I'd like to add a wallet chain to the range, with a clasp at each end. Our customers carry a wallet in the back pocket and want it to be safe, and they want the chain to be seen. It hangs in a loop beside the leg, from a belt loop to the wallet, every day, in rain and sweat. It should feel heavy: 250 to 350 g, and 500 to 700 mm from end to end. Make the chain at least 16 mm wide, with ornament on both faces because it will turn over. People sit on it, so lying flat the chain can be at most 8 mm thick and the clasps at most 16 mm. It should look like silver, with one black stone somewhere.

One end goes on a trouser belt loop, up to 13 mm wide and 3 mm thick. The other goes through the wallet's grommet, which has a bore of 5 to 8 mm. Each end must open with one thumb, at no more than 12 N, and survive a clumsy 50 N push against its stop. Reckon on 20,000 openings. Twist from walking has to run out, not wind the chain up. If it snags on a door handle, a 200 N pull from end to end must leave nothing bent.

We'll make about 150 a year in our own jewellery workshop. We don't work solid silver here, and a run this size won't pay for press tools.

---

**What a snag and a thumb ask for**

The 200 N snag runs from the belt loop to the grommet, so it sizes the hooks, eyes and swivels. The 50 N thumb sizes the levers and their stops. The 5 mm grommet limits how thick the wallet clasp's hook may be, just where it needs strength. The 20,000 openings fall on the springs.

**Main choices**

| Choice | Taken | Weighed against it | Why that loses |
|---|---|---|---|
| Chain | Curb links, all in one plane | Cable links 16 mm wide | Neighbours stand crosswise: even lying at 45 degrees they are over 11 mm thick, against 8 allowed |
| | | Hinged plates | They fold only across their faces, so they cannot hang in a loop with the faces outward |
| Belt end | Lobster hook with a thumb lever | Screw link | Needs two hands |
| Wallet end | Trigger snap with a thin jaw | A second lobster | Its hook is 7.8 mm thick at the seat. Scaled to 4.2 mm, its 12 mm pivot drum would be 6.5 mm, too small for a 9.6 mm coil |
| Swivel | Stem headed into a cap | Ring soldered round the stem | Solder can run into a bearing with 0.1 mm radial clearance |

**A broad chain, 6.6 mm thick**

Each link is a domed disc, 19 mm across and 18.4 mm over its flats. A diagonal valley crosses each face, and where the two valleys meet they open the eye. This leaves the quarters alternately high and low, so neighbours pass over and under each other within about 6.6 mm. The valleys flare towards their ends to let the links rock in the plane of the loop.

At a pitch of 10.5 mm, 47 links put the first and last link centres 483 mm apart. Each clasp's datum is 22.45 mm further out, and the clasps reach 36.6 and 35.2 mm beyond that: 600 mm in all.

The ornaments are sunk 0.65 mm, so they add no thickness. Lily links alternate with cross and star links. The 23 lily links are cast closed. Only the 24 others are cast open, hooked in, shut and soldered, which halves the seams.

**One pivot for both clasps**

Gate and jaw each have a drum 12 mm in diameter and 6.5 mm thick, turning on a 2 mm pin in a 6.8 mm slot. The drum hides a torsion spring of 1.1 mm wire with 3.6 turns of 8.5 mm mean diameter. Its rate is 190,000 MPa × 0.072 mm⁴ / 99.5 mm = 137 N mm per radian, or 2.4 N mm per degree. Wound up 24 degrees when shut, it gives 58 N mm.

- The lobster gate opens 40 degrees, to 153 N mm. With the thumb 24 mm from the pivot, that is 6.4 N.
- The snap's jaw opens 35 degrees, to 141 N mm. At 15.7 mm, that is 9 N.

**Keeping the snag off the springs**

In the lobster, the pull goes through hook, cheeks, stem and cap. The gate carries none of it, and pressure from inside pushes it shut. The lever stops on the roof and floor of its slot. The mouth opens 7 mm, and the space inside is about 19 by 18 mm.

The hook is weakest where its back turns into the top, at 4.1 mm deep and 10.4 mm thick. There 200 N × 9.1 mm / 25.7 mm³ is about 71 MPa. The curve raises this at the inner face, and I expect about 92 MPa. At 3.4 mm deep it would be about 130 MPa, where weak cast bronze yields.

In the snap, the grommet seats 2.9 mm to the closing side of the pivot, so a straight pull shuts the jaw. The jaw's lip also laps under the fixed horn, which takes a share. From tip to seat the jaw is 3.8 to 4.3 mm across, so it passes a 5 mm bore. I expect about 135 MPa in its shoulder at 200 N. The grommet leaves no room to thicken it, so the jaw is cast in a stronger bronze.

**Swivels**

At each end a 4.3 mm stem turns in the 4.5 mm bore of an eye. The eye hangs on an 8 mm cap, and the stem's shoulder leaves 0.3 mm end play. The 3.15 mm tenon carries 200 N / 7.8 mm² = 26 MPa. The eye's bow, held by its shoulders, bends most where the end link pulls: 0.215 × 200 N × 8.4 mm / 2.87 mm³ is about 125 MPa, and about 140 with its curve. The links hold the eyes to size, so they are cast in the jaw's bronze. At the snap the stem belongs to a knuckle that also rocks 12 degrees each way in a fork.

**Metals and processes**

Seven thousand links a year justify wax dies but no press tools. Lost-wax casting also gives relief on both faces.

| Pieces | Material | Process | What it asks of the shape |
|---|---|---|---|
| 47 links | Phosphor bronze, silver-plated | Lost-wax casting | Shallow ornaments that open outward |
| Lobster body, snap body | Same | Lost wax with slides, drilled in a jig | Each slot open towards its slide, pivot holes in line from the back |
| Gate | Same | Lost wax, pivot reamed | Spring pocket open to the back |
| Crown knob, bezel | Same | Lost wax, bezel rim milled | A socket to locate each |
| Jaw, 2 eyes | Nickel aluminium bronze, silver-plated | Lost wax, bores reamed | The jaw's spring pocket open to the back |
| 2 caps, knuckle | Nickel silver, silver-plated | Turned from rod | Journal, shoulder and tenon in one chucking |
| Fork pin | Nickel silver, silver-plated | Sawn wire, riveted | Countersinks in both ears |
| 2 pivot pins | Phosphor bronze, silver-plated | Sawn wire, laser-welded | Plain ends |
| 2 springs | Hard 301 stainless wire | Coiled, stress-relieved | Loaded so that they wind tighter |

The stone is bought: a 10 by 8 mm oval onyx with a flat back. It sits in a stepped bezel on the snap's hub.

**Building from the wallet end**

1. Pass the knuckle's stem through an eye and head it cold in its cap.
2. Hook in an open link, thread the next closed one on it, then shut and solder. Repeat to the last link, which takes the second eye.
3. Lay the spring in the gate, slide both into the lobster body, and pin them. Weld on the crown last, because it is wider than the lever's slot. Head the lobster's stem in the second eye.
4. Solder the bezel to the snap body before its spring goes in, because the torch would soften the spring. Fit jaw, spring and pin.
5. Pin the snap to the knuckle. Dress, polish and plate.
6. Set the stone cold by burnishing the rim over it.

**Against the brief**

| Target | Verdict |
|---|---|
| 500 to 700 mm | Met: 600 mm |
| 250 to 350 g | Met: about 300 g |
| Chain at least 16 mm wide, at most 8 mm thick | Met: 18.4 and about 6.6 mm |
| Clasps at most 16 mm thick, lying flat | Met: lobster 11 mm; swivels about 11 mm, as their eyes lie at 28 degrees; snap with stone 14.2 mm |
| Ornament on both faces, silver look, black stone | Met when new |
| Belt loop 13 by 3 mm | Met: 7 mm mouth for the thickness, about 19 by 18 mm inside for the width |
| Grommet 5 to 8 mm | Partly met: at most 4.3 mm across from tip to seat. A 5 mm grommet binds if swung on towards the trigger, where the jaw thickens; how far its shoulder can be slimmed has to be worked out |
| At most 12 N to open | Met: 6.4 and 9 N |
| 50 N on the stops | To be tested. The trigger sees about 80 MPa. The crown's 3.2 mm peg alone sees about 62 with the thumb 4 mm out, and 106 at the crown's end, 6.8 mm out. A 2.85 mm peg would see 150 there, more than weak cast bronze bears |
| Twist runs out | Partly met. The swivels turn without limit, but a slack chain can still wind about 40 degrees per joint one way. The links' valleys must hold their neighbours flatter; how closely they can, and still let the loop bend, has to be worked out |
| 200 N without set | To be tested. Cast phosphor bronze yields at 130 to 180 MPa, and the lobster's hook sees about 92. Jaw and eyes see about 135 and 140, which would leave them little or nothing in hand in that metal; their nickel aluminium bronze yields at about 250 MPa but is harder to cast and plate. Link seams need the same pull. The 2 mm fork pin carries all of it across an 8.9 mm gap and sees at most about 300 MPa in bending, so its wire must be at least half hard |
| 20,000 openings | To be tested, once the gate's spring is eased as below |
| Rain and sweat every day | Not shown. Silver tarnishes and will need polishing, and sweat held in the spring pockets can pit 301 wire; a trial must show whether the pockets need drains or the wire a better grade |

The gate's spring is the tightest part. Fully open it sees about 1,300 MPa, and the wire springs back from about 1,350, so a strong one will settle a little. Thinner wire, wound up as far, would lower that stress but shut the gate more weakly; its size and fatigue life have to be worked out. Renewing a spring means drilling out its pin and, in the lobster, cutting off the crown.

If the snap is held still, a pull slanted well towards the trigger works against the spring. At 45 degrees less than 10 N starts to open the jaw. Is that safe enough for the buyer, or is a catch on the trigger worth a second movement of the thumb? The plating will wear through where links rub, and bronze will show, so the links need thicker silver; a rubbing trial must show how thick, and the price will rise. The awkward renewal comes with hidden springs, and the buyer must say whether it will do.

Neither flatter valleys, thinner spring wire, a slimmer jaw shoulder nor a catch is in the model that follows. I won't release it until valleys, silver, gate spring and jaw shoulder are put right, the tests are passed and the buyer has answered on the catch and the renewal.

design.py (build123d, millimetres) builds the pieces and their assembly, and ends with product, the parts list, where each made piece names the folder of its shop programs.

FILE: design.py
"""Wallet chain: 47 curb links between a swivel trigger snap and a swivel lobster clasp."""
from functools import cache
from math import cos, radians, sin

from build123d import *

# Most pieces are drawn lying flat: x to the right, y up the chain, z toward the viewer.

# Curb link: a domed disc with a diagonal valley in each face; the valleys cross and open the eye
LINK_D, PITCH = 19, 10.5
LINK_W = 18.4  # across the flats at its sides, where the gate is dressed off
LINK_DOME = [(0, 3.4), (5, 3.3), (8, 2.85), (9.15, 1.7)]  # radius, height
VALLEY_SIDE = [(2, -0.6), (3.3, 0.1), (4.2, 1.6), (4.2, 5)]  # across, height
VALLEY = [(0, 1, -1.1), (3.5, 1.03, -0.8), (7, 1.25, -0.1), (10, 1.4, -1.2)]  # along, flare, floor
VALLEY_ANGLE, RIDGE_R, LINK_EYE_R = 45, 0.4, 0.6
MOTIF_AT, MOTIF_SPREAD, MOTIF_FLOOR, MOTIF_TILT = 7.2, 21, 2.4, 14
MOTIF_DEPTH, MOTIF_FLARE, MOTIF_CREST = 0.65, 1.26, 0.25
CROSS_D, STAR_R, LOZENGE = 3.5, 1.8, (4.5, 3.6)
# Heading of each link as the chain hangs, from the snap to the lobster clasp; 0 is straight down.
HEADINGS = [2, 4, 5, 5, 5, 5, 5, 6, 6, 7, 7, 8, 9, 9, 10, 12, 13, 15, 17, 19, 25, 40, 64, 88,
            112, 136, 150, 157, 160, 163, 166, 168, 168, 169, 170, 170, 171, 172, 172, 173, 173, 173, 174, 174, 175, 175, 176]

# Swivel: the origin is the middle of the collar's top face
EYE_TOP, EYE_WIDE, EYE_LONG, EYE_BAR = 15.5, 19.5, 20.3, 2.7
EYE_T, EYE_R, SHOULDER_T = 3.3, 1.25, 7
EYE_TURN, EYE_SEAT, END_SEAT = 28, 17.6, 4.85  # its turn in the end link; where they bear, from the collar and from the link's middle
COLLAR_D, COLLAR_H = 9, 5
CAP_D, CAP_H, CAP_R = 8, 2, 0.8
JOURNAL_D, TENON_D, TENON_HEAD = 4.5, 3.2, 4.6  # holes in collar and cap, and the cap's countersink
JOURNAL_PLAY, TENON_PLAY, END_PLAY = 0.2, 0.05, 0.3
NECK_D, EDGE_R = 6.5, 0.4
POINT = 0.3  # a drill's point by its diameter

# Pivot of both clasps: a drum that holds the spring and turns in a slot
PIN_D, PIN_BORE, PIVOT_L = 2, 2.15, 9.7  # a pin is snug in what holds it and free in what turns on it
DRUM_D, DRUM_T, WEB, SIDE_PLAY = 12, 6.5, 1.2, 0.15
POCKET_D, ARBOR_D, LUG_D = 9.9, 6.8, 3.6
WIRE, COIL_D, COIL_PITCH = 1.1, 8.5, 1.12
FIXED_LEG, MOVING_LEG, FIXED_L, MOVING_L = -15, -50, 6, 4  # the legs' directions from the slot's floor, and their lengths
FULL_TURNS, PRELOAD = 3, 24  # it is wound up by so many degrees as it is fitted, to 58 N mm
COIL_ANGLE = FULL_TURNS * 360 + 180 + FIXED_LEG - MOVING_LEG
COIL_TOP = DRUM_T / 2 - WEB - WIRE / 2 - 0.03
COIL_FOOT = COIL_TOP - COIL_PITCH * COIL_ANGLE / 360
FLOOR = (COIL_D + WIRE) / 2 * cos(radians(FIXED_LEG)) - FIXED_L * sin(radians(FIXED_LEG))
SLOT_W, SLOT_R = DRUM_T + 2 * SIDE_PLAY, 0.5
CLEAR = 70  # a cut that runs right out

# Lobster clasp: sections from the hook's tip round to the shoulder, as outer point, inner point, thickness
LOBSTER = [((-11.6, 21.5), (-8.7, 21.5), 4.6), ((-11.2, 27), (-8.4, 26.3), 4.8), ((-9, 31.6), (-6.7, 30), 5.3),
           ((-4.4, 35), (-3.1, 32.5), 6.2), ((2, 36.3), (2.2, 33.8), 7.8), ((8.3, 35.7), (6.8, 32.7), 9.6),
           ((13, 32.1), (9.5, 30), 10.4), ((14.5, 26), (10.3, 25.8), 10.6), ((13.4, 20), (9.1, 21.1), 10.6),
           ((11.7, 13.8), (6.6, 17.6), 11), ((8.4, 5.6), (3.6, 16.2), 11.3), ((2.6, 0.2), (0.4, 15.9), 11.3),
           ((-3.4, 0.6), (-3.4, 15.9), 11.3), ((-7.2, 3.1), (-7.2, 15.7), 11.3), ((-9.6, 6), (-9.6, 14.7), 10.2),
           ((-10.7, 8.8), (-10.7, 13), 8.4)]  # the hook's back is deepened to bear the proof pull
CLASP_T = 11
CUSHION = 4.6, 2.6  # how far a rounded edge reaches in and down
HOOK_SEAT = 2.2, 33.8  # the belt loop pulls here
GATE_AT, GATE_TRAVEL, GATE_SLANT = (-3.8, 8.3), 40, 35
MOUTH, MOUTH_GAP = (-8.7, 24.2), 0.1
FINGER_T, LEVER_T = 3.6, 3.2
LEVER_BACK, LEVER_BELLY = ((0, 12.8), (13.6, 20.2)), ((1, 7), (12.3, 15))  # inside the body
CREST_AT, CREST_TOP, CREST_DEPTH = (0.5, 7.5), 3.7, 0.5
CREST_LOBES = (3.3, 2.7, 1.3), (3.1, 0.6, 0.9)  # place and radius
BEAD_ROWS, BEAD_PITCH, BEAD_R = (5, 4, 3, 2, 1), 1.35, 0.6
HOOK_BEADS, HOOK_BEAD_SUNK = 30, 0.3
CROWN_AT, CROWN_TILT = (14.4, 18.6), 5
CROWN = [(0, 5), (0.9, 5.6), (2.7, 6.4), (4.6, 5.6), (5.8, 4)]  # along, across
CROWN_RIBS, CROWN_BEADS, CROWN_L = 10, 8, 8
PEG_HOLE, PEG_SOCKET, PEG_D, PEG_L = 3.35, 3.6, 3.2, 3.3  # the peg alone bears a thumb at the crown's end

# Trigger snap: sections of its ring from the horn's root over the top to the jaw's root, as for the lobster
RING = [((-7, 19), (-3, 22), 8.8), ((-8.8, 23.4), (-5.1, 24.9), 7.8), ((-9.6, 28), (-6, 27.7), 4.6), ((-8.2, 31.9), (-5.3, 30), 3.9),
        ((-4.9, 34.4), (-3.3, 31.4), 3.8), ((-1, 35.2), (-0.7, 32.1), 3.8), ((2.7, 35.1), (2.1, 32.3), 4.2), ((6.4, 33.2), (4.1, 30.9), 4.9),
        ((8.6, 29.1), (4.9, 28.1), 6.2), ((9.2, 24.6), (4.3, 24.7), 6.2), ((9.2, 21.2), (2.5, 22), 6.2)]  # the jaw's back is deepened to bear the proof pull
SEAM = (-5.7, 35.7), (-3.7, 32.9), (-4.9, 29.8)  # the jaw's inner lip laps under the horn
JAW_SEAT = 1.4, 32.4  # the top of the opening: the wallet's ring pulls here, beside the pivot, and so shuts the jaw
HUB_AT, JAW_AT, JAW_TRAVEL = (0, 17), (-1.5, 17.3), 35
HUB, HUB_T, BOSS, BOSS_H = (17.8, 14.4), 9.6, (7.2, 4.4), 1.9
JAW_ROOM, HEEL_AT, TRIGGER_T = 8, 7.5, 5
FORK_W, FORK_GAP, FORK_FOOT, FORK_TOP = 15, 8.9, 1.9, 6.7
FORK_T, FORK_R = 5.6, 2
BAND_H, BAND_OUT = 1.5, 0.4
KNUCKLE_D, KNUCKLE_FOOT, KNUCKLE_TOP, KNUCKLE_R = 8.6, 0.9, 6.2, (0.8, 1.8)
KNUCKLE_AT, KNUCKLE_SWING = 4.2, 12
PIN_HEAD, PIN_PROUD = 3, 0.4
BEZEL, BEZEL_STEP, BEZEL_BASE, BEZEL_RISE = (18.5, 15), (2.1, 1.6), 1, 0.4
STONE, GIRDLE, LIP, STONE_H = (10, 8), 0.5, 0.2, 2.4
SEAT, SEAT_PLAY, RIM_WALL, RIM_H = 2.1, 0.05, 0.4, 1


def polar(radius, angle):
    return Vector(radius * cos(radians(angle)), radius * sin(radians(angle)))


def valley():
    """The valley of the front face, in which the neighbours lie. It flares so that they can rock; its floor is crowned, and bears on them when the chain lies flat."""
    along = polar(1, -VALLEY_ANGLE)
    across = Plane((0, 0, 0), x_dir=Vector(0, 0, 1).cross(along), z_dir=along)
    with BuildPart() as part:
        for station, flare, floor in [(-station, *rest) for station, *rest in VALLEY[:0:-1]] + VALLEY:
            with BuildSketch(across.offset(station)):
                with BuildLine():
                    side = [(s * flare, z) for s, z in VALLEY_SIDE]
                    hollow = Spline(*[(-s, z) for s, z in side[::-1]], (0, floor), *side)
                    Line(hollow @ 1, hollow @ 0)
                make_face()
        loft()
    return part.part


@cache
def plain_link():
    with BuildPart() as link:
        with BuildSketch(Plane.XZ):
            with BuildLine():
                dome = Spline(*LINK_DOME, (LINK_D / 2, 0), *[(r, -z) for r, z in LINK_DOME[::-1]], tangents=[(1, 0), (-1, 0)])
                Line(dome @ 1, dome @ 0)
            make_face()
        revolve(axis=Axis.Z)
        add([valley(), valley().rotate(Axis.Y, 180)], mode=Mode.SUBTRACT)
        fillet(link.edges().sort_by(SortBy.LENGTH)[-3], LINK_EYE_R)
        fillet(link.edges().sort_by(SortBy.LENGTH)[-2:], RIDGE_R)
        Box(LINK_W, 2 * LINK_D, LINK_D, mode=Mode.INTERSECT)
    return link.part


def cross(arm):
    """Corners of four flared and pointed arms."""
    return [polar(arm * r, 90 * k + a) for k in range(4) for r, a in ((0.3, -45), (0.75, -22), (1, 0), (0.75, 22))]


def star(radius):
    return [polar(radius * (0.48 if k % 2 else 1), 36 * k) for k in range(10)]


def lily():
    """An upright petal, two that lean out, and a stem, all from one knot."""
    petals = (0, 2.7, 0.95), (52, 1.7, 0.8), (-52, 1.7, 0.8), (180, 1.2, 0.9)  # direction, length, width
    return [[Vector(p).rotate(Axis.Z, angle) - (0.7, 0) for p in ((0.1, 0), (0.6 * long, -wide / 2), (long, 0), (0.6 * long, wide / 2))]
            for angle, long, wide in petals]


def lozenge():
    return [(LOZENGE[0] / 2, 0), (0, LOZENGE[1] / 2), (-LOZENGE[0] / 2, 0), (0, -LOZENGE[1] / 2)]


def sunk_field(outline, *figures):
    """The hollow of one ornament: a field with sloping walls, in which faceted figures stand. No outline: a round field."""
    with BuildPart() as field:
        for height, size in (0, 1), (2 * MOTIF_DEPTH, MOTIF_FLARE):
            with BuildSketch(Plane.XY.offset(height)):
                Polygon(*[Vector(p) * size for p in outline], align=None) if outline else Circle(size * CROSS_D / 2)
        loft(ruled=True)
        for corners in figures:
            middle = sum(corners, Vector()) / len(corners)
            for height, size in (0, 1), (0.9 * MOTIF_DEPTH, MOTIF_CREST):
                with BuildSketch(Plane.XY.offset(height)):
                    Polygon(*[middle + (p - middle) * size for p in corners], align=None)
            loft(ruled=True, mode=Mode.SUBTRACT)
    return field.part


def ornaments(first, second):
    """Two on each of a link's four leaves; the back is like the front."""
    return [Rot(Y=face) * Rot(Z=leaf + VALLEY_ANGLE + spread) * Pos(MOTIF_AT, 0, MOTIF_FLOOR) * Rot(Y=MOTIF_TILT) * Rot(Z=90 - spread / 2) * field
            for face in (0, 180) for leaf in (0, 180) for field, spread in ((first, MOTIF_SPREAD), (second, -MOTIF_SPREAD))]


def crosses():
    field = sunk_field(None, cross(CROSS_D / 2 - 0.1))
    return ornaments(field, field)


def stars():
    field = sunk_field(star(STAR_R), star(STAR_R - 0.35))
    return ornaments(field, field)


def ornamented_link(hollows):
    with BuildPart() as link:
        add(plain_link())
        add(hollows, mode=Mode.SUBTRACT)
    return link.part


def make_cross_link():
    return ornamented_link(crosses())


def make_star_link():
    return ornamented_link(stars())


def make_lily_link():
    return ornamented_link(ornaments(sunk_field(lozenge(), cross(1.6)), sunk_field(lozenge(), *lily())))


def make_eye(drilled=True):
    with BuildPart() as eye:
        with BuildSketch():
            for bar, top, mode in (0, EYE_R + 1, Mode.ADD), (EYE_BAR, 0.3 - COLLAR_H, Mode.SUBTRACT):
                radius = EYE_WIDE / 2 - bar
                waist = EYE_WIDE / 2 - EYE_LONG
                corner = EYE_TOP / 2 - 0.7 if mode == Mode.ADD else radius - 0.6
                with BuildLine():
                    bow = CenterArc((0, waist), radius, 180, 180)
                    TangentArc(bow @ 0, (-corner, top), tangent=(0, 1))
                    TangentArc(bow @ 1, (corner, top), tangent=(0, 1))
                    Line((-corner, top), (corner, top))
                make_face(mode=mode)
        extrude(amount=EYE_T / 2, both=True)
        fillet(eye.edges().filter_by(Plane.XY).filter_by(GeomType.CIRCLE), EYE_R)
        split(bisect_by=Plane.XZ.offset(0.3))
        with BuildSketch(Plane.XZ.offset(0.25)):  # the shoulders widen toward the collar
            half = [(-EYE_TOP / 2 + 1.2, EYE_T / 2 - 0.1), (-COLLAR_D / 4, SHOULDER_T / 2), (COLLAR_D / 4, SHOULDER_T / 2), (EYE_TOP / 2 - 1.2, EYE_T / 2 - 0.1)]
            Polygon(*[(x, -z) for x, z in half], *half[::-1], align=None)
        extrude(amount=COLLAR_H - 0.5)
        with BuildPart() as collar:
            with BuildSketch(Plane.XZ):
                Circle(COLLAR_D / 2)
            extrude(amount=COLLAR_H)
            fillet(collar.edges().filter_by(GeomType.CIRCLE), EDGE_R / 2)
        if drilled:
            with Locations(Plane.ZX):
                Hole(JOURNAL_D / 2, COLLAR_H + 1)
    return eye.part


def tenon_length():
    """Before it is headed, the tenon is longer by the metal that fills the cap's countersink."""
    tenon, head = (TENON_D - TENON_PLAY) / 2, TENON_HEAD / 2
    return round(CAP_H + (head - tenon) ** 2 * (head + 2 * tenon) / (3 * tenon ** 2), 1)


def stem(headed):
    """Along z. It turns in the eye's collar; its shoulder sets the end play, and its tenon is headed cold in the cap."""
    journal, tenon, end = (JOURNAL_D - JOURNAL_PLAY) / 2, (TENON_D - TENON_PLAY) / 2, -COLLAR_H - (CAP_H if headed else tenon_length())
    tip = [(tenon, end + TENON_HEAD / 2 - tenon), (TENON_HEAD / 2, end)] if headed else [(tenon, end)]
    with BuildPart() as part:
        with BuildSketch(Plane.XZ):
            Polygon((0, END_PLAY), (journal, END_PLAY), (journal, -COLLAR_H), (tenon, -COLLAR_H), *tip, (0, end), align=None)
        revolve(axis=Axis.Z)
    return part.part


def make_cap():
    """The eye hangs on its flat face, z = 0."""
    with BuildPart() as cap:
        Cylinder(CAP_D / 2, CAP_H, align=(Align.CENTER, Align.CENTER, Align.MIN))
        fillet(cap.edges().sort_by(Axis.Z)[-1], CAP_R)
        with Locations((0, 0, CAP_H)):
            CounterSinkHole(TENON_D / 2, TENON_HEAD / 2, CAP_H, 90)
    return cap.part


def make_pivot_pin():
    """Plain wire, so that no peening swells it or pinches the cheeks; z = 0 is flush with the clasp's back."""
    with BuildPart() as pin:
        Cylinder(PIN_D / 2, PIVOT_L, align=(Align.CENTER, Align.CENTER, Align.MIN))
    return pin.part


def pivot_hole():
    """Drilled from the back, and blind in the front cheek."""
    with BuildPart() as hole:
        with BuildSketch(Plane.XZ):
            Polygon((0, 0), (PIN_D / 2, 0), (PIN_D / 2, PIVOT_L), (0, PIVOT_L + POINT * PIN_D), align=None)
        revolve(axis=Axis.Z)
    return hole.part


def make_fork_pin():
    """Wire, peened into a countersink at each end."""
    with BuildPart() as pin:
        with BuildSketch(Plane.XZ):
            end, sink = FORK_W / 2, (PIN_HEAD - PIN_D) / 2
            half = [(PIN_D / 2, end - sink), (PIN_HEAD / 2, end), (PIN_D / 2, end + PIN_PROUD), (0, end + PIN_PROUD)]
            Polygon(*half, *[(r, -z) for r, z in half[::-1]], align=None)
        revolve(axis=Axis.Z)
    return pin.part


def spring_ends():
    """Tip and root of the fixed leg, root and tip of the moving leg."""
    foot = polar(COIL_D / 2, FIXED_LEG - 90) + (0, 0, COIL_FOOT)
    top = polar(COIL_D / 2, MOVING_LEG + 90) + (0, 0, COIL_TOP)
    return foot + polar(FIXED_L, FIXED_LEG), foot, top, top + polar(MOVING_L, MOVING_LEG)


def make_spring():
    """Torsion spring, wound tighter as the clasp opens."""
    tip, foot, top, end = spring_ends()
    with BuildPart() as spring:
        with BuildLine() as path:
            Line(tip, foot)
            add(Rot(Z=FIXED_LEG - 90) * Helix(COIL_PITCH, COIL_TOP - COIL_FOOT, COIL_D / 2, (0, 0, COIL_FOOT), lefthand=True, mode=Mode.PRIVATE))
            Line(top, end)
        with BuildSketch(Plane(tip, z_dir=foot - tip)):
            Circle(WIRE / 2)
        sweep(path=path.wire(), is_frenet=True, transition=Transition.TRANSFORMED)
    return spring.part


def drum():
    """With a lug of its full thickness round the spring's moving leg."""
    with BuildPart() as part:
        with BuildSketch():
            Circle(DRUM_D / 2)
            with Locations(Rot(Z=MOVING_LEG) * Pos(MOVING_L - 0.2, COIL_D / 2)):
                Circle(LUG_D / 2)
        extrude(amount=DRUM_T / 2, both=True)
        chamfer(part.edges().filter_by(GeomType.CIRCLE), SLOT_R / 2)
    return part.part


def spring_room(travel):
    """Open to the back of the drum: the coil's pocket, the moving leg's groove, the fixed leg's window."""
    with BuildPart() as room:
        with BuildSketch(Plane.XY.offset(-DRUM_T / 2)):
            Circle(POCKET_D / 2)
            with Locations(Rot(Z=MOVING_LEG) * Pos(0, (COIL_D + WIRE) / 2)):
                Rectangle(MOVING_L + 0.3, WIRE + 0.3, align=(Align.MIN, Align.MAX))
            Circle(ARBOR_D / 2, mode=Mode.SUBTRACT)
        extrude(amount=DRUM_T - WEB)
        with BuildSketch(Plane.XY.offset(-DRUM_T / 2)):
            Polygon((0, 0), *[polar(DRUM_D, FIXED_LEG + angle) for angle in (-85, -35, travel - 25)], align=None)
            Circle(ARBOR_D / 2, mode=Mode.SUBTRACT)
        extrude(amount=WIRE + 0.35)
    return room.part


def cushioned(rows):
    """A flowing bar through sections with rounded edges."""
    with BuildPart() as bar:
        for outer, inner, thick in rows:
            span = Vector(outer) - inner
            with BuildSketch(Plane((Vector(outer) + inner) / 2, x_dir=span, z_dir=span.cross(Vector(0, 0, 1)))):
                inward, down = (min(0.4 * span.length, reach) for reach in CUSHION)
                x, y = span.length / 2, thick / 2
                with BuildLine():
                    Bezier((x, y - down), (x, y), (x - inward, y), weights=[1, 0.7, 1])
                    mirror(about=Plane.YZ)
                    mirror(about=Plane.XZ)
                    for side in 1, -1:
                        Line((side * x, down - y), (side * x, y - down))
                        Line((inward - x, side * y), (x - inward, side * y))
                make_face()
        loft()
    return bar.part


GATE_FRAME = Pos(*GATE_AT) * Rot(Z=GATE_SLANT)
JAW_FRAME = Pos(*JAW_AT)


def opened(point):
    """Where a point of the gate lies when it is fully open."""
    return (Vector(point) - GATE_AT).rotate(Axis.Z, -GATE_TRAVEL) + GATE_AT


def gate_slot():
    """Room for drum and finger, open toward the mouth."""
    with BuildPart() as slot:
        with BuildSketch():
            low, high = ((GATE_FRAME * Pos(along, -FLOOR)).position for along in (-CLEAR, FLOOR - 0.5))
            Polygon(low, high, (high.X, CROWN_AT[1]), (low.X, CROWN_AT[1]), align=None)
        extrude(amount=SLOT_W / 2, both=True)
        fillet(slot.edges().filter_by(Plane.XY), SLOT_R)
    return slot.part


def lever_slot():
    """Room for the lever: its roof stops the gate shut, its floor stops it open. The roof slopes, so that the inside of the hook stays whole."""
    (root, foot), (neck, top) = map(opened, LEVER_BELLY), LEVER_BACK
    with BuildPart() as slot:
        with BuildSketch():
            Polygon(root, foot, (CLEAR, foot.Y), (CLEAR, top[1]), top, neck, align=None)
        extrude(amount=LEVER_T / 2 + SIDE_PLAY, both=True)
        fillet(slot.edges().filter_by(Plane.XY), SLOT_R)
    return slot.part


def crest():
    with BuildSketch() as shield:
        Ellipse(3.7, 4.3)
        with Locations((0, CREST_TOP)):
            Rectangle(8, 2, align=(Align.CENTER, Align.MIN), mode=Mode.SUBTRACT)
            Rectangle(6.6, 2.6, align=(Align.CENTER, Align.MAX))
        for x, y, radius in CREST_LOBES:
            with Locations((-x, y), (x, y)):
                Circle(radius)
    with BuildPart() as field:
        for depth, size in (CREST_DEPTH, 0.9), (0, 1):
            with BuildSketch(Plane((*CREST_AT, CLASP_T / 2 - depth))):
                add(shield.sketch)
                scale(by=size, about=(0, 0, 0))
        loft(ruled=True)
        with Locations((*CREST_AT, CLASP_T / 2 - CREST_DEPTH - 0.2)):
            with Locations([(BEAD_PITCH * (k - (count - 1) / 2), BEAD_PITCH * (1.8 - row)) for row, count in enumerate(BEAD_ROWS) for k in range(count)]):
                Sphere(BEAD_R, rotation=(90, 0, 0), mode=Mode.SUBTRACT)
    return field.part


def make_lobster_body(drilled=True, headed=True):
    with BuildPart() as body:
        add(cushioned(LOBSTER))
        Box(40, 80, CLASP_T, mode=Mode.INTERSECT)
        with BuildSketch():
            with Locations(Pos(*MOUTH) * Rot(Z=GATE_SLANT) * Pos(1, 0)):
                Rectangle(7, 4, align=Align.MAX)
            with Locations((MOUTH[0], MOUTH[1] - 1.5)):
                Rectangle(5, 2, align=Align.MAX)
        extrude(amount=CLASP_T, both=True, mode=Mode.SUBTRACT)
        back = Edge.make_spline([Vector(row[0]) for row in LOBSTER[1:9]])
        with Locations([back @ (along := k / (HOOK_BEADS + 1)) + (back % along).rotate(Axis.Z, -90) * HOOK_BEAD_SUNK for k in range(HOOK_BEADS)]):
            Sphere(BEAD_R)  # a row of beads runs along the outside of the hook
        with BuildSketch(Plane.ZX):
            Circle(NECK_D / 2)
        extrude(amount=3)
        split(bisect_by=Plane.ZX.offset(END_PLAY))
        add(stem(headed).rotate(Axis.X, -90))
        add([gate_slot(), lever_slot(), crest()], mode=Mode.SUBTRACT)
        if drilled:
            add(Pos(*GATE_AT, -CLASP_T / 2) * pivot_hole(), mode=Mode.SUBTRACT)
    return body.part

def make_gate(drilled=True):
    with BuildPart() as gate:
        with BuildSketch():
            tip = Vector(MOUTH) + polar(MOUTH_GAP, GATE_SLANT - 90)
            back = tip - polar(2.5, GATE_SLANT)
            with BuildLine():
                Polyline((-3, 11), (-9, 8), (back.X, 12), back, tip, (tip.X, 20))
                neck = TangentArc((tip.X, 20), (-7.3, 15.4), tangent=(0, -1))
                Polyline(neck @ 1, (-3, 13.8), (-3, 11))
            make_face()
        extrude(amount=FINGER_T / 2, both=True)
        chamfer(gate.edges().filter_by(Plane.XY), 0.4)
        with BuildSketch():
            end = Pos(*CROWN_AT) * Rot(Z=CROWN_TILT)
            top, low = (end * Pos(0, 1.7)).position, (end * Pos(0, -1.8)).position
            Polygon(*LEVER_BELLY, low, top, *LEVER_BACK[::-1], align=None)
        extrude(amount=LEVER_T / 2, both=True)
        chamfer(gate.edges(Select.LAST).filter_by(Plane.XY), SLOT_R / 2)
        with Locations(end * Rot(Y=90)):
            Cylinder(PEG_D / 2, PEG_L, align=(Align.CENTER, Align.CENTER, Align.MIN))
        add(GATE_FRAME * drum())
        add(GATE_FRAME * spring_room(GATE_TRAVEL), mode=Mode.SUBTRACT)
        if drilled:
            with Locations(GATE_AT):
                Hole(PIN_BORE / 2)
    return gate.part


def make_crown(drilled=True):
    """Along x from its foot: a ribbed bulb, a ring of beads and an orb."""
    with BuildPart() as crown:
        for along, across in CROWN:
            with BuildSketch(Plane.YZ.offset(along)):
                with BuildLine():
                    rib = 360 / CROWN_RIBS
                    for k in range(CROWN_RIBS):
                        ThreePointArc(polar(0.44 * across, (k - 0.5) * rib), polar(across / 2, k * rib), polar(0.44 * across, (k + 0.5) * rib))
                make_face()
        loft()
        with Locations(Plane.YZ.offset(CROWN[-1][0] + 0.3)):
            Cylinder(2.3, 1.4)
            with PolarLocations(2, CROWN_BEADS):
                Sphere(0.72)
        with Locations(Plane.YZ.offset(CROWN_L - 1.2)):
            Sphere(1.2)
        if drilled:
            with BuildSketch():
                Polygon((0, 0), (0, PEG_HOLE / 2), (PEG_SOCKET, PEG_HOLE / 2), (PEG_SOCKET + POINT * PEG_HOLE, 0), align=None)
            revolve(axis=Axis.X, mode=Mode.SUBTRACT)
    return crown.part


def jaw_slot():
    """Open toward the trigger; its floor stops the jaw open."""
    with BuildPart() as slot:
        with BuildSketch(Plane(JAW_AT)):
            with BuildLine():
                end = CenterArc((0, 0), FLOOR, 120, 150)
                Polyline(end @ 1, (CLEAR, -FLOOR), (CLEAR, JAW_ROOM), (-FLOOR / 3, JAW_ROOM), end @ 0)
            make_face()
        extrude(amount=SLOT_W / 2, both=True)
        fillet(slot.edges().filter_by(Plane.XY), SLOT_R)
    return slot.part


def ring_part(mode):
    """The horn is what the seam keeps of the ring; the jaw's hook is what it cuts off."""
    with BuildPart() as part:
        add(cushioned(RING))
        with BuildSketch():
            Polygon(*SEAM, (0, HUB_AT[1]), (-CLEAR, 0), (-CLEAR, SEAM[0][1]), align=None)
        extrude(amount=HUB_T, both=True, mode=mode)
    return part.part


def oval(size, less=0):
    return Ellipse(size[0] / 2 - less, size[1] / 2 - less)


def make_snap_body(drilled=True):
    with BuildPart() as body:
        add(ring_part(Mode.INTERSECT))
        with BuildSketch(Plane(HUB_AT)):
            oval(HUB)
        extrude(amount=HUB_T / 2, both=True)
        with BuildSketch(Plane((*HUB_AT, HUB_T / 2))):
            oval(BOSS)  # sets the bezel straight
        extrude(amount=BOSS_H)
        with BuildPart() as fork:
            with BuildSketch(Plane.YZ) as side:
                half = [(FORK_FOOT, FORK_T / 2), (FORK_TOP + 1, FORK_T / 2), (JAW_AT[1] - FLOOR, HUB_T / 2 - 0.2), (HUB_AT[1] - 2, HUB_T / 2 - 0.2)]
                Polygon(*[(y, -z) for y, z in half], *half[::-1], align=None)
                fillet(side.vertices().group_by(Axis.X)[0], FORK_R)
            extrude(amount=FORK_W / 2, both=True)
            fillet(fork.edges().filter_by(Plane.YZ), EDGE_R)
        with BuildPart() as band:
            with BuildSketch(Plane.ZX.offset(FORK_TOP + 0.1)):
                RectangleRounded(FORK_T + 2 * BAND_OUT, FORK_W + 2 * BAND_OUT, 2 * BAND_OUT)
            extrude(amount=BAND_H)
            fillet(band.edges().filter_by(Plane.ZX), 1.5 * BAND_OUT)
        with Locations((0, FORK_TOP)):
            Box(FORK_GAP, FORK_TOP, HUB_T, align=(Align.CENTER, Align.MAX, Align.CENTER), mode=Mode.SUBTRACT)
        add(jaw_slot(), mode=Mode.SUBTRACT)
        if drilled:
            add(Pos(*JAW_AT, -HUB_T / 2) * pivot_hole(), mode=Mode.SUBTRACT)
            middle = Plane.YZ.shift_origin((0, KNUCKLE_AT, 0))
            with Locations(middle.offset(FORK_W / 2), middle.reverse().offset(FORK_W / 2)):
                CounterSinkHole(PIN_D / 2, PIN_HEAD / 2, FORK_W / 2, 90)
    return body.part


def make_jaw(drilled=True):
    with BuildPart() as jaw:
        add(ring_part(Mode.SUBTRACT))
        with BuildPart() as root:
            with BuildSketch(Plane(JAW_AT)):
                heel = [Vector(along, -FLOOR).rotate(Axis.Z, JAW_TRAVEL) for along in (0, HEEL_AT)]
                Polygon(heel[0] * 0.9, heel[1], (9.6, 5), (6.4, 6.6), (2, 5.4), align=None)
            extrude(amount=DRUM_T / 2 - 0.1, both=True)
            chamfer(root.edges().filter_by(Plane.XY), SLOT_R / 2)
        with BuildPart() as trigger:
            with BuildSketch():
                with BuildLine():
                    under = ThreePointArc((6.5, 20.5), (12, 21.2), (16.3, 22.7))
                    tip = JernArc(under @ 1, under % 1, 0.85, 180)
                    over = TangentArc(tip @ 1, (6.5, 23.3), tangent=tip % 1)  # deeper at the root, so that the casting bears a thumb
                    Line(over @ 1, under @ 0)
                make_face()
            extrude(amount=TRIGGER_T / 2, both=True)
            fillet(trigger.edges().filter_by(Plane.XY).filter_by(GeomType.CIRCLE), EDGE_R)
        add(JAW_FRAME * drum())
        add(JAW_FRAME * spring_room(JAW_TRAVEL), mode=Mode.SUBTRACT)
        if drilled:
            with Locations(JAW_AT):
                Hole(PIN_BORE / 2)
    return jaw.part


def make_knuckle(headed=True):
    """Along z, with z = 0 at the collar's top face."""
    with BuildPart() as knuckle:
        with Locations((0, 0, KNUCKLE_FOOT)):
            Cylinder(KNUCKLE_D / 2, KNUCKLE_TOP - KNUCKLE_FOOT, align=(Align.CENTER, Align.CENTER, Align.MIN))
        fillet(knuckle.edges().sort_by(Axis.Z)[-1], KNUCKLE_R[1])
        fillet(knuckle.edges().sort_by(Axis.Z)[0], KNUCKLE_R[0])
        with BuildSketch(Plane.XY.offset(END_PLAY)):
            Circle(NECK_D / 2)
        extrude(amount=KNUCKLE_FOOT - END_PLAY)
        add(stem(headed))
        with Locations(Plane.YZ.shift_origin((0, 0, KNUCKLE_AT))):
            Hole(PIN_BORE / 2)
    return knuckle.part


def make_bezel(burnished=True, stock=0):
    """Four rounded steps, and on them a rim that is milled thin and burnished over the stone; z = 0 is its back."""
    with BuildPart() as bezel:
        for step in range(4):
            with BuildSketch():
                oval([size - step * less for size, less in zip(BEZEL, BEZEL_STEP)])
            extrude(amount=BEZEL_BASE + step * BEZEL_RISE)
            fillet(bezel.edges().group_by(Axis.Z)[-1], BEZEL_RISE - 0.05)
        lean = LIP + SEAT_PLAY if burnished else 0
        for out, mode in (SEAT_PLAY + RIM_WALL, Mode.ADD), (SEAT_PLAY - stock, Mode.SUBTRACT):
            for height, less in (0, 0), (GIRDLE, 0), (RIM_H, lean):
                with BuildSketch(Plane.XY.offset(SEAT + height)):
                    oval(STONE, less - out)
            loft(ruled=True, mode=mode)
        with BuildSketch():
            oval(BOSS, -SIDE_PLAY)
        extrude(amount=SEAT, mode=Mode.SUBTRACT)
    return bezel.part


def make_stone():
    """Flat back, chequerboard crown."""
    with BuildPart() as stone:
        with BuildSketch():
            oval(STONE)
        extrude(amount=GIRDLE)
        for height, less in (GIRDLE, 0), (GIRDLE + 4 * (RIM_H - GIRDLE), 4 * LIP):
            with BuildSketch(Plane.XY.offset(height)):
                oval(STONE, less)
        loft(ruled=True)
        for x, y in [(1.8 * i, 1.5 * j) for i in range(-2, 3) for j in range(-2, 3) if (i + j) % 2 and abs(i) + abs(j) < 4]:
            fall = 0.045 * x, 0.065 * y
            split(bisect_by=Plane((x, y, STONE_H - fall[0] * x - fall[1] * y), z_dir=(2 * fall[0], 2 * fall[1], 1)), keep=Keep.BOTTOM)
    return stone.part


if __name__ == "__main__":
    # The chain hangs in the upright plane; joints[k] is where link k bears on the piece before it
    joints = [Vector()]
    for heading in HEADINGS:
        joints.append(joints[-1] + polar(PITCH, heading - 90))
    middles = [(a + b) / 2 for a, b in zip(joints, joints[1:])]
    lowest = min(middles, key=lambda m: m.Y)
    hang = Plane.XZ.location * Pos(-lowest.X, LINK_D / 2 - lowest.Y)
    links = [hang * Pos(middle) * Rot(Z=heading) for middle, heading in zip(middles, HEADINGS)]
    snap = links[0] * Pos(0, END_SEAT + EYE_SEAT)
    lobster = links[-1] * Rot(Z=180) * Pos(0, END_SEAT + EYE_SEAT)
    upright, turned = Rot(X=-90), Rot(Y=EYE_TURN)
    cross_link, lily_link, star_link = make_cross_link(), make_lily_link(), make_star_link()
    eye, cap, pivot_pin, spring = make_eye(), make_cap(), make_pivot_pin(), make_spring()
    under_collar = Pos(0, -COLLAR_H) * Rot(X=90)
    assembly = Compound(children=[
        lobster * make_lobster_body(),  # Lobster body-1
        lobster * make_gate(),  # Gate-1
        lobster * Pos(*CROWN_AT) * Rot(Z=CROWN_TILT) * make_crown(),  # Crown-1
        lobster * GATE_FRAME * spring,  # Spring-1
        lobster * Pos(*GATE_AT, -CLASP_T / 2) * pivot_pin,  # Pivot pin-1
        lobster * under_collar * cap,  # Cap-1
        lobster * turned * eye,  # Eye-1
        *[place * cross_link for place in links[0::4]],  # Cross link
        *[place * lily_link for place in links[1::2]],  # Lily link
        *[place * star_link for place in links[2::4]],  # Star link
        snap * turned * eye,  # Eye-2
        snap * under_collar * cap,  # Cap-2
        snap * upright * make_knuckle(),  # Knuckle-1
        snap * Pos(0, KNUCKLE_AT) * Rot(Y=90) * make_fork_pin(),  # Fork pin-1
        snap * make_snap_body(),  # Snap body-1
        snap * make_jaw(),  # Jaw-1
        snap * JAW_FRAME * spring,  # Spring-2
        snap * Pos(*JAW_AT, -HUB_T / 2) * pivot_pin,  # Pivot pin-2
        snap * Pos(*HUB_AT, HUB_T / 2) * make_bezel(),  # Bezel-1
        snap * Pos(*HUB_AT, HUB_T / 2 + SEAT) * make_stone(),  # Stone-1
    ])
    kinds = ["Cross link", "Lily link", "Star link", "Lily link"]
    names = [f"{kinds[k % 4]}-{k // (2 if k % 2 else 4) + 1}" for k in range(len(HEADINGS))]
    chain = [f"link {k + 1}" for k in range(len(HEADINGS))]

    def point(frame, *at):
        return tuple((frame * Pos(*at)).position)

    def way(frame, *along):
        return tuple((frame * Pos(*along)).position - frame.position)

    def hinge(name, on, moves, frame, axis, **more):
        return {"name": name, "type": "hinge", "on": on, "moves": moves, "at": point(frame, 0, 0), "axis": way(frame, *axis), **more}

    def linked(name, on, moves, frame):
        return {**hinge(name, on, moves, frame, (0, 0, 1)), "type": "ball", "slack": True}

    def cast(folder, **more):
        return {"folder": folder, "material": "phosphor bronze", "finish": "silver", **more}

    def rod(folder, **more):
        return {"folder": folder, "material": "nickel silver", "finish": "silver", **more}

    def swivel(frame, stemmed, cap):
        return [{"put": [stemmed], "from": way(frame, 0, 1, 0), "travel": 12},
                {"put": [cap], "path": [way(frame, 0, -tenon_length() - 0.5, 0), way(frame * turned, 0, 0, 15)]}]

    even_bend = (HEADINGS[-1] - HEADINGS[0]) / (len(HEADINGS) - 1)
    drawn_out = {f"rock {k}.turn": (HEADINGS[k] - HEADINGS[k - 1] - even_bend) / 3 for k in range(1, len(HEADINGS))}
    fixed_tip, moving_tip = spring_ends()[0], spring_ends()[-1]
    product = {
        "name": "Wallet chain",
        "yearly": 150,
        "pieces": {
            "Cross link": cast("cross_link", set=True), "Lily link": cast("lily_link"), "Star link": cast("star_link", set=True),
            "Eye": cast("eye", material="nickel aluminium bronze"), "Lobster body": cast("lobster_body", set=True), "Gate": cast("gate"), "Crown": cast("crown"),
            "Snap body": cast("snap_body"), "Jaw": cast("jaw", material="nickel aluminium bronze"), "Bezel": cast("bezel", set=True),
            "Cap": rod("cap"), "Knuckle": rod("knuckle", set=True), "Fork pin": rod("fork_pin", set=True),
            "Pivot pin": {**rod("pivot_pin"), "material": "phosphor bronze"},  # hard-drawn wire of the bodies' alloy
            "Spring": {"folder": "spring", "material": "stainless spring steel 301", "finish": "stainless steel", "flexible": True},
            "Stone": {"bought": "onyx, oval 10 x 8, chequerboard cut, flat back", "material": "glass", "finish": "black plastic", "grams": 0.35},  # polished onyx
        },
        "bodies": {
            "lobster": ["Lobster body-1", "Cap-1", "Pivot pin-1", "Spring-1"],
            "gate": ["Gate-1", "Crown-1"],
            "lobster eye": ["Eye-1"],
            **{body: [name] for body, name in zip(chain, names)},
            "snap eye": ["Eye-2"],
            "knuckle": ["Knuckle-1", "Cap-2"],
            "snap": ["Snap body-1", "Fork pin-1", "Pivot pin-2", "Spring-2", "Bezel-1", "Stone-1"],
            "jaw": ["Jaw-1"],
        },
        "joins": [
            ["Bezel-1", "Snap body-1", "solder"],  # hard solder, by torch
            ["Lobster body-1", "Cap-1", "stake"], ["Knuckle-1", "Cap-2", "stake"],  # headed cold, on an anvil that reaches into the eye
            ["Pivot pin-1", "Lobster body-1", "weld"], ["Pivot pin-2", "Snap body-1", "weld"], ["Crown-1", "Gate-1", "weld"],  # jeweller's pulsed laser, which spares the springs
            ["Fork pin-1", "Snap body-1", "stake"],
            ["Bezel-1", "Stone-1", "stake"],  # the rim is burnished over the girdle
            # Each cross and star link is also hard-soldered to itself at its seam
        ],
        "joints": [
            hinge("gate", "lobster", "gate", lobster * GATE_FRAME, (0, 0, -1), range=[0, GATE_TRAVEL]),
            hinge("lobster swivel", "lobster", "lobster eye", lobster, (0, 1, 0)),
            linked("lobster end", "lobster eye", chain[-1], lobster * Pos(0, -EYE_SEAT)),
            *[linked(f"rock {k}", chain[k], chain[k - 1], hang * Pos(joints[k])) for k in range(len(chain) - 1, 0, -1)],
            linked("snap end", chain[0], "snap eye", snap * Pos(0, -EYE_SEAT)),
            hinge("snap swivel", "snap eye", "knuckle", snap, (0, 1, 0)),
            hinge("knuckle", "knuckle", "snap", snap * Pos(0, KNUCKLE_AT), (1, 0, 0), range=[-KNUCKLE_SWING, KNUCKLE_SWING],
                  holds_by="hand"),  # nothing holds it: it swings into the line of the pull
            hinge("jaw", "snap", "jaw", snap * JAW_FRAME, (0, 0, -1), range=[0, JAW_TRAVEL]),
        ],
        "stops": [
            *[{"joint": "gate", "at": at, "between": ["Gate-1", "Lobster body-1"]} for at in (0, GATE_TRAVEL)],
            *[{"joint": "jaw", "at": at, "between": ["Jaw-1", "Snap body-1"]} for at in (0, JAW_TRAVEL)],
            *[{"joint": "knuckle", "at": at, "between": ["Snap body-1", "Knuckle-1"]} for at in (-KNUCKLE_SWING, KNUCKLE_SWING)],
        ],
        "springs": [
            {"copy": "Spring-1", "from": ["lobster", point(lobster * GATE_FRAME, *fixed_tip)], "to": ["gate", point(lobster * GATE_FRAME, *moving_tip)]},
            {"copy": "Spring-2", "from": ["snap", point(snap * JAW_FRAME, *fixed_tip)], "to": ["jaw", point(snap * JAW_FRAME, *moving_tip)]},
        ],
        "order": [
            {"put": ["Eye-2"]},
            *swivel(snap, "Knuckle-1", "Cap-2"),
            # Each open link hooks into the chain's end, takes the next closed link or the second eye, and is then shut and soldered
            *[step for link, name, closed in zip(links[::2], names[::2], [*names[1::2], "Eye-1"]) for step in (
                {"put": [name], "path": [way(link, 0, 1.5, 2.5), way(link, 1.5, -17.5, 4)]}, {"put": [closed], "along": name})],
            {"group": "lobster", "steps": [
                {"put": ["Lobster body-1"]},
                {"group": "gate", "steps": [{"put": ["Gate-1"]}, {"put": ["Spring-1"], "from": way(lobster, 0, 0, -1), "travel": 10}]},
                {"put": ["@gate"], "path": [way(lobster * GATE_FRAME, -5, 0, 0), way(lobster * GATE_FRAME, -35, 3, 0)]},
                {"put": ["Pivot pin-1"], "from": way(lobster, 0, 0, -1), "travel": 15},
                {"put": ["Crown-1"], "from": way(lobster * Rot(Z=CROWN_TILT), 1, 0, 0), "travel": 10}]},
            *swivel(lobster, "@lobster", "Cap-1"),
            {"group": "head", "steps": [
                {"put": ["Snap body-1"]},
                {"put": ["Bezel-1"], "from": way(snap, 0, 0, 1), "travel": 10},
                {"group": "jaw", "steps": [{"put": ["Jaw-1"]}, {"put": ["Spring-2"], "from": way(snap, 0, 0, -1), "travel": 10}]},
                {"put": ["@jaw"], "from": way(snap, 1, 0, 0), "travel": 25},
                {"put": ["Pivot pin-2"], "from": way(snap, 0, 0, -1), "travel": 15}]},
            {"put": ["@head"], "from": way(snap, 0, 1, 0), "travel": 10},
            {"put": ["Fork pin-1"], "from": way(snap, 1, 0, 0), "travel": 20},
            # Seams, pins and heads are dressed, and the whole chain is polished and plated, before the stone is set
            {"put": ["Stone-1"], "from": way(snap, 0, 0, 1), "travel": 10},
        ],
        "show": [
            {"move": {"gate": GATE_TRAVEL, "jaw": JAW_TRAVEL}, "seconds": 1},
            {"move": {"gate": 0, "jaw": 0}, "seconds": 0.5},
            {"move": {**drawn_out, "lobster swivel": 25}, "seconds": 1.5},
            {"move": {"snap swivel": 360}, "seconds": 1.5},
            {"move": {**dict.fromkeys(drawn_out, 0), "lobster swivel": 0}, "seconds": 1.5},
        ],
        "carries": [{"on": [names[middles.index(lowest)]], "newtons": 200}],  # a snag on the bight
        "spec": {
            "grams": 300,
            "work": [{"drive": "gate", "by": "finger", "out": "gate", "travel": GATE_TRAVEL}, {"drive": "jaw", "by": "finger", "out": "jaw", "travel": JAW_TRAVEL}],
            # The proof pull from end to end, which leaves no set, and a thumb's full force against the stops
            "loads": [{"on": "Lobster body-1", "newtons": 200, "way": way(lobster, 0, 1, 0), "at": point(lobster, *HOOK_SEAT)},
                      {"on": "Jaw-1", "newtons": 200, "way": way(snap, 0, 1, 0), "at": point(snap, *JAW_SEAT)},
                      {"joint": "gate", "newtons": 50}, {"joint": "jaw", "newtons": 50}],
        },
        "stands": False,
        "mounted": ["Lobster body-1", "Jaw-1"],  # they hang in the belt loop and the wallet's grommet
    }
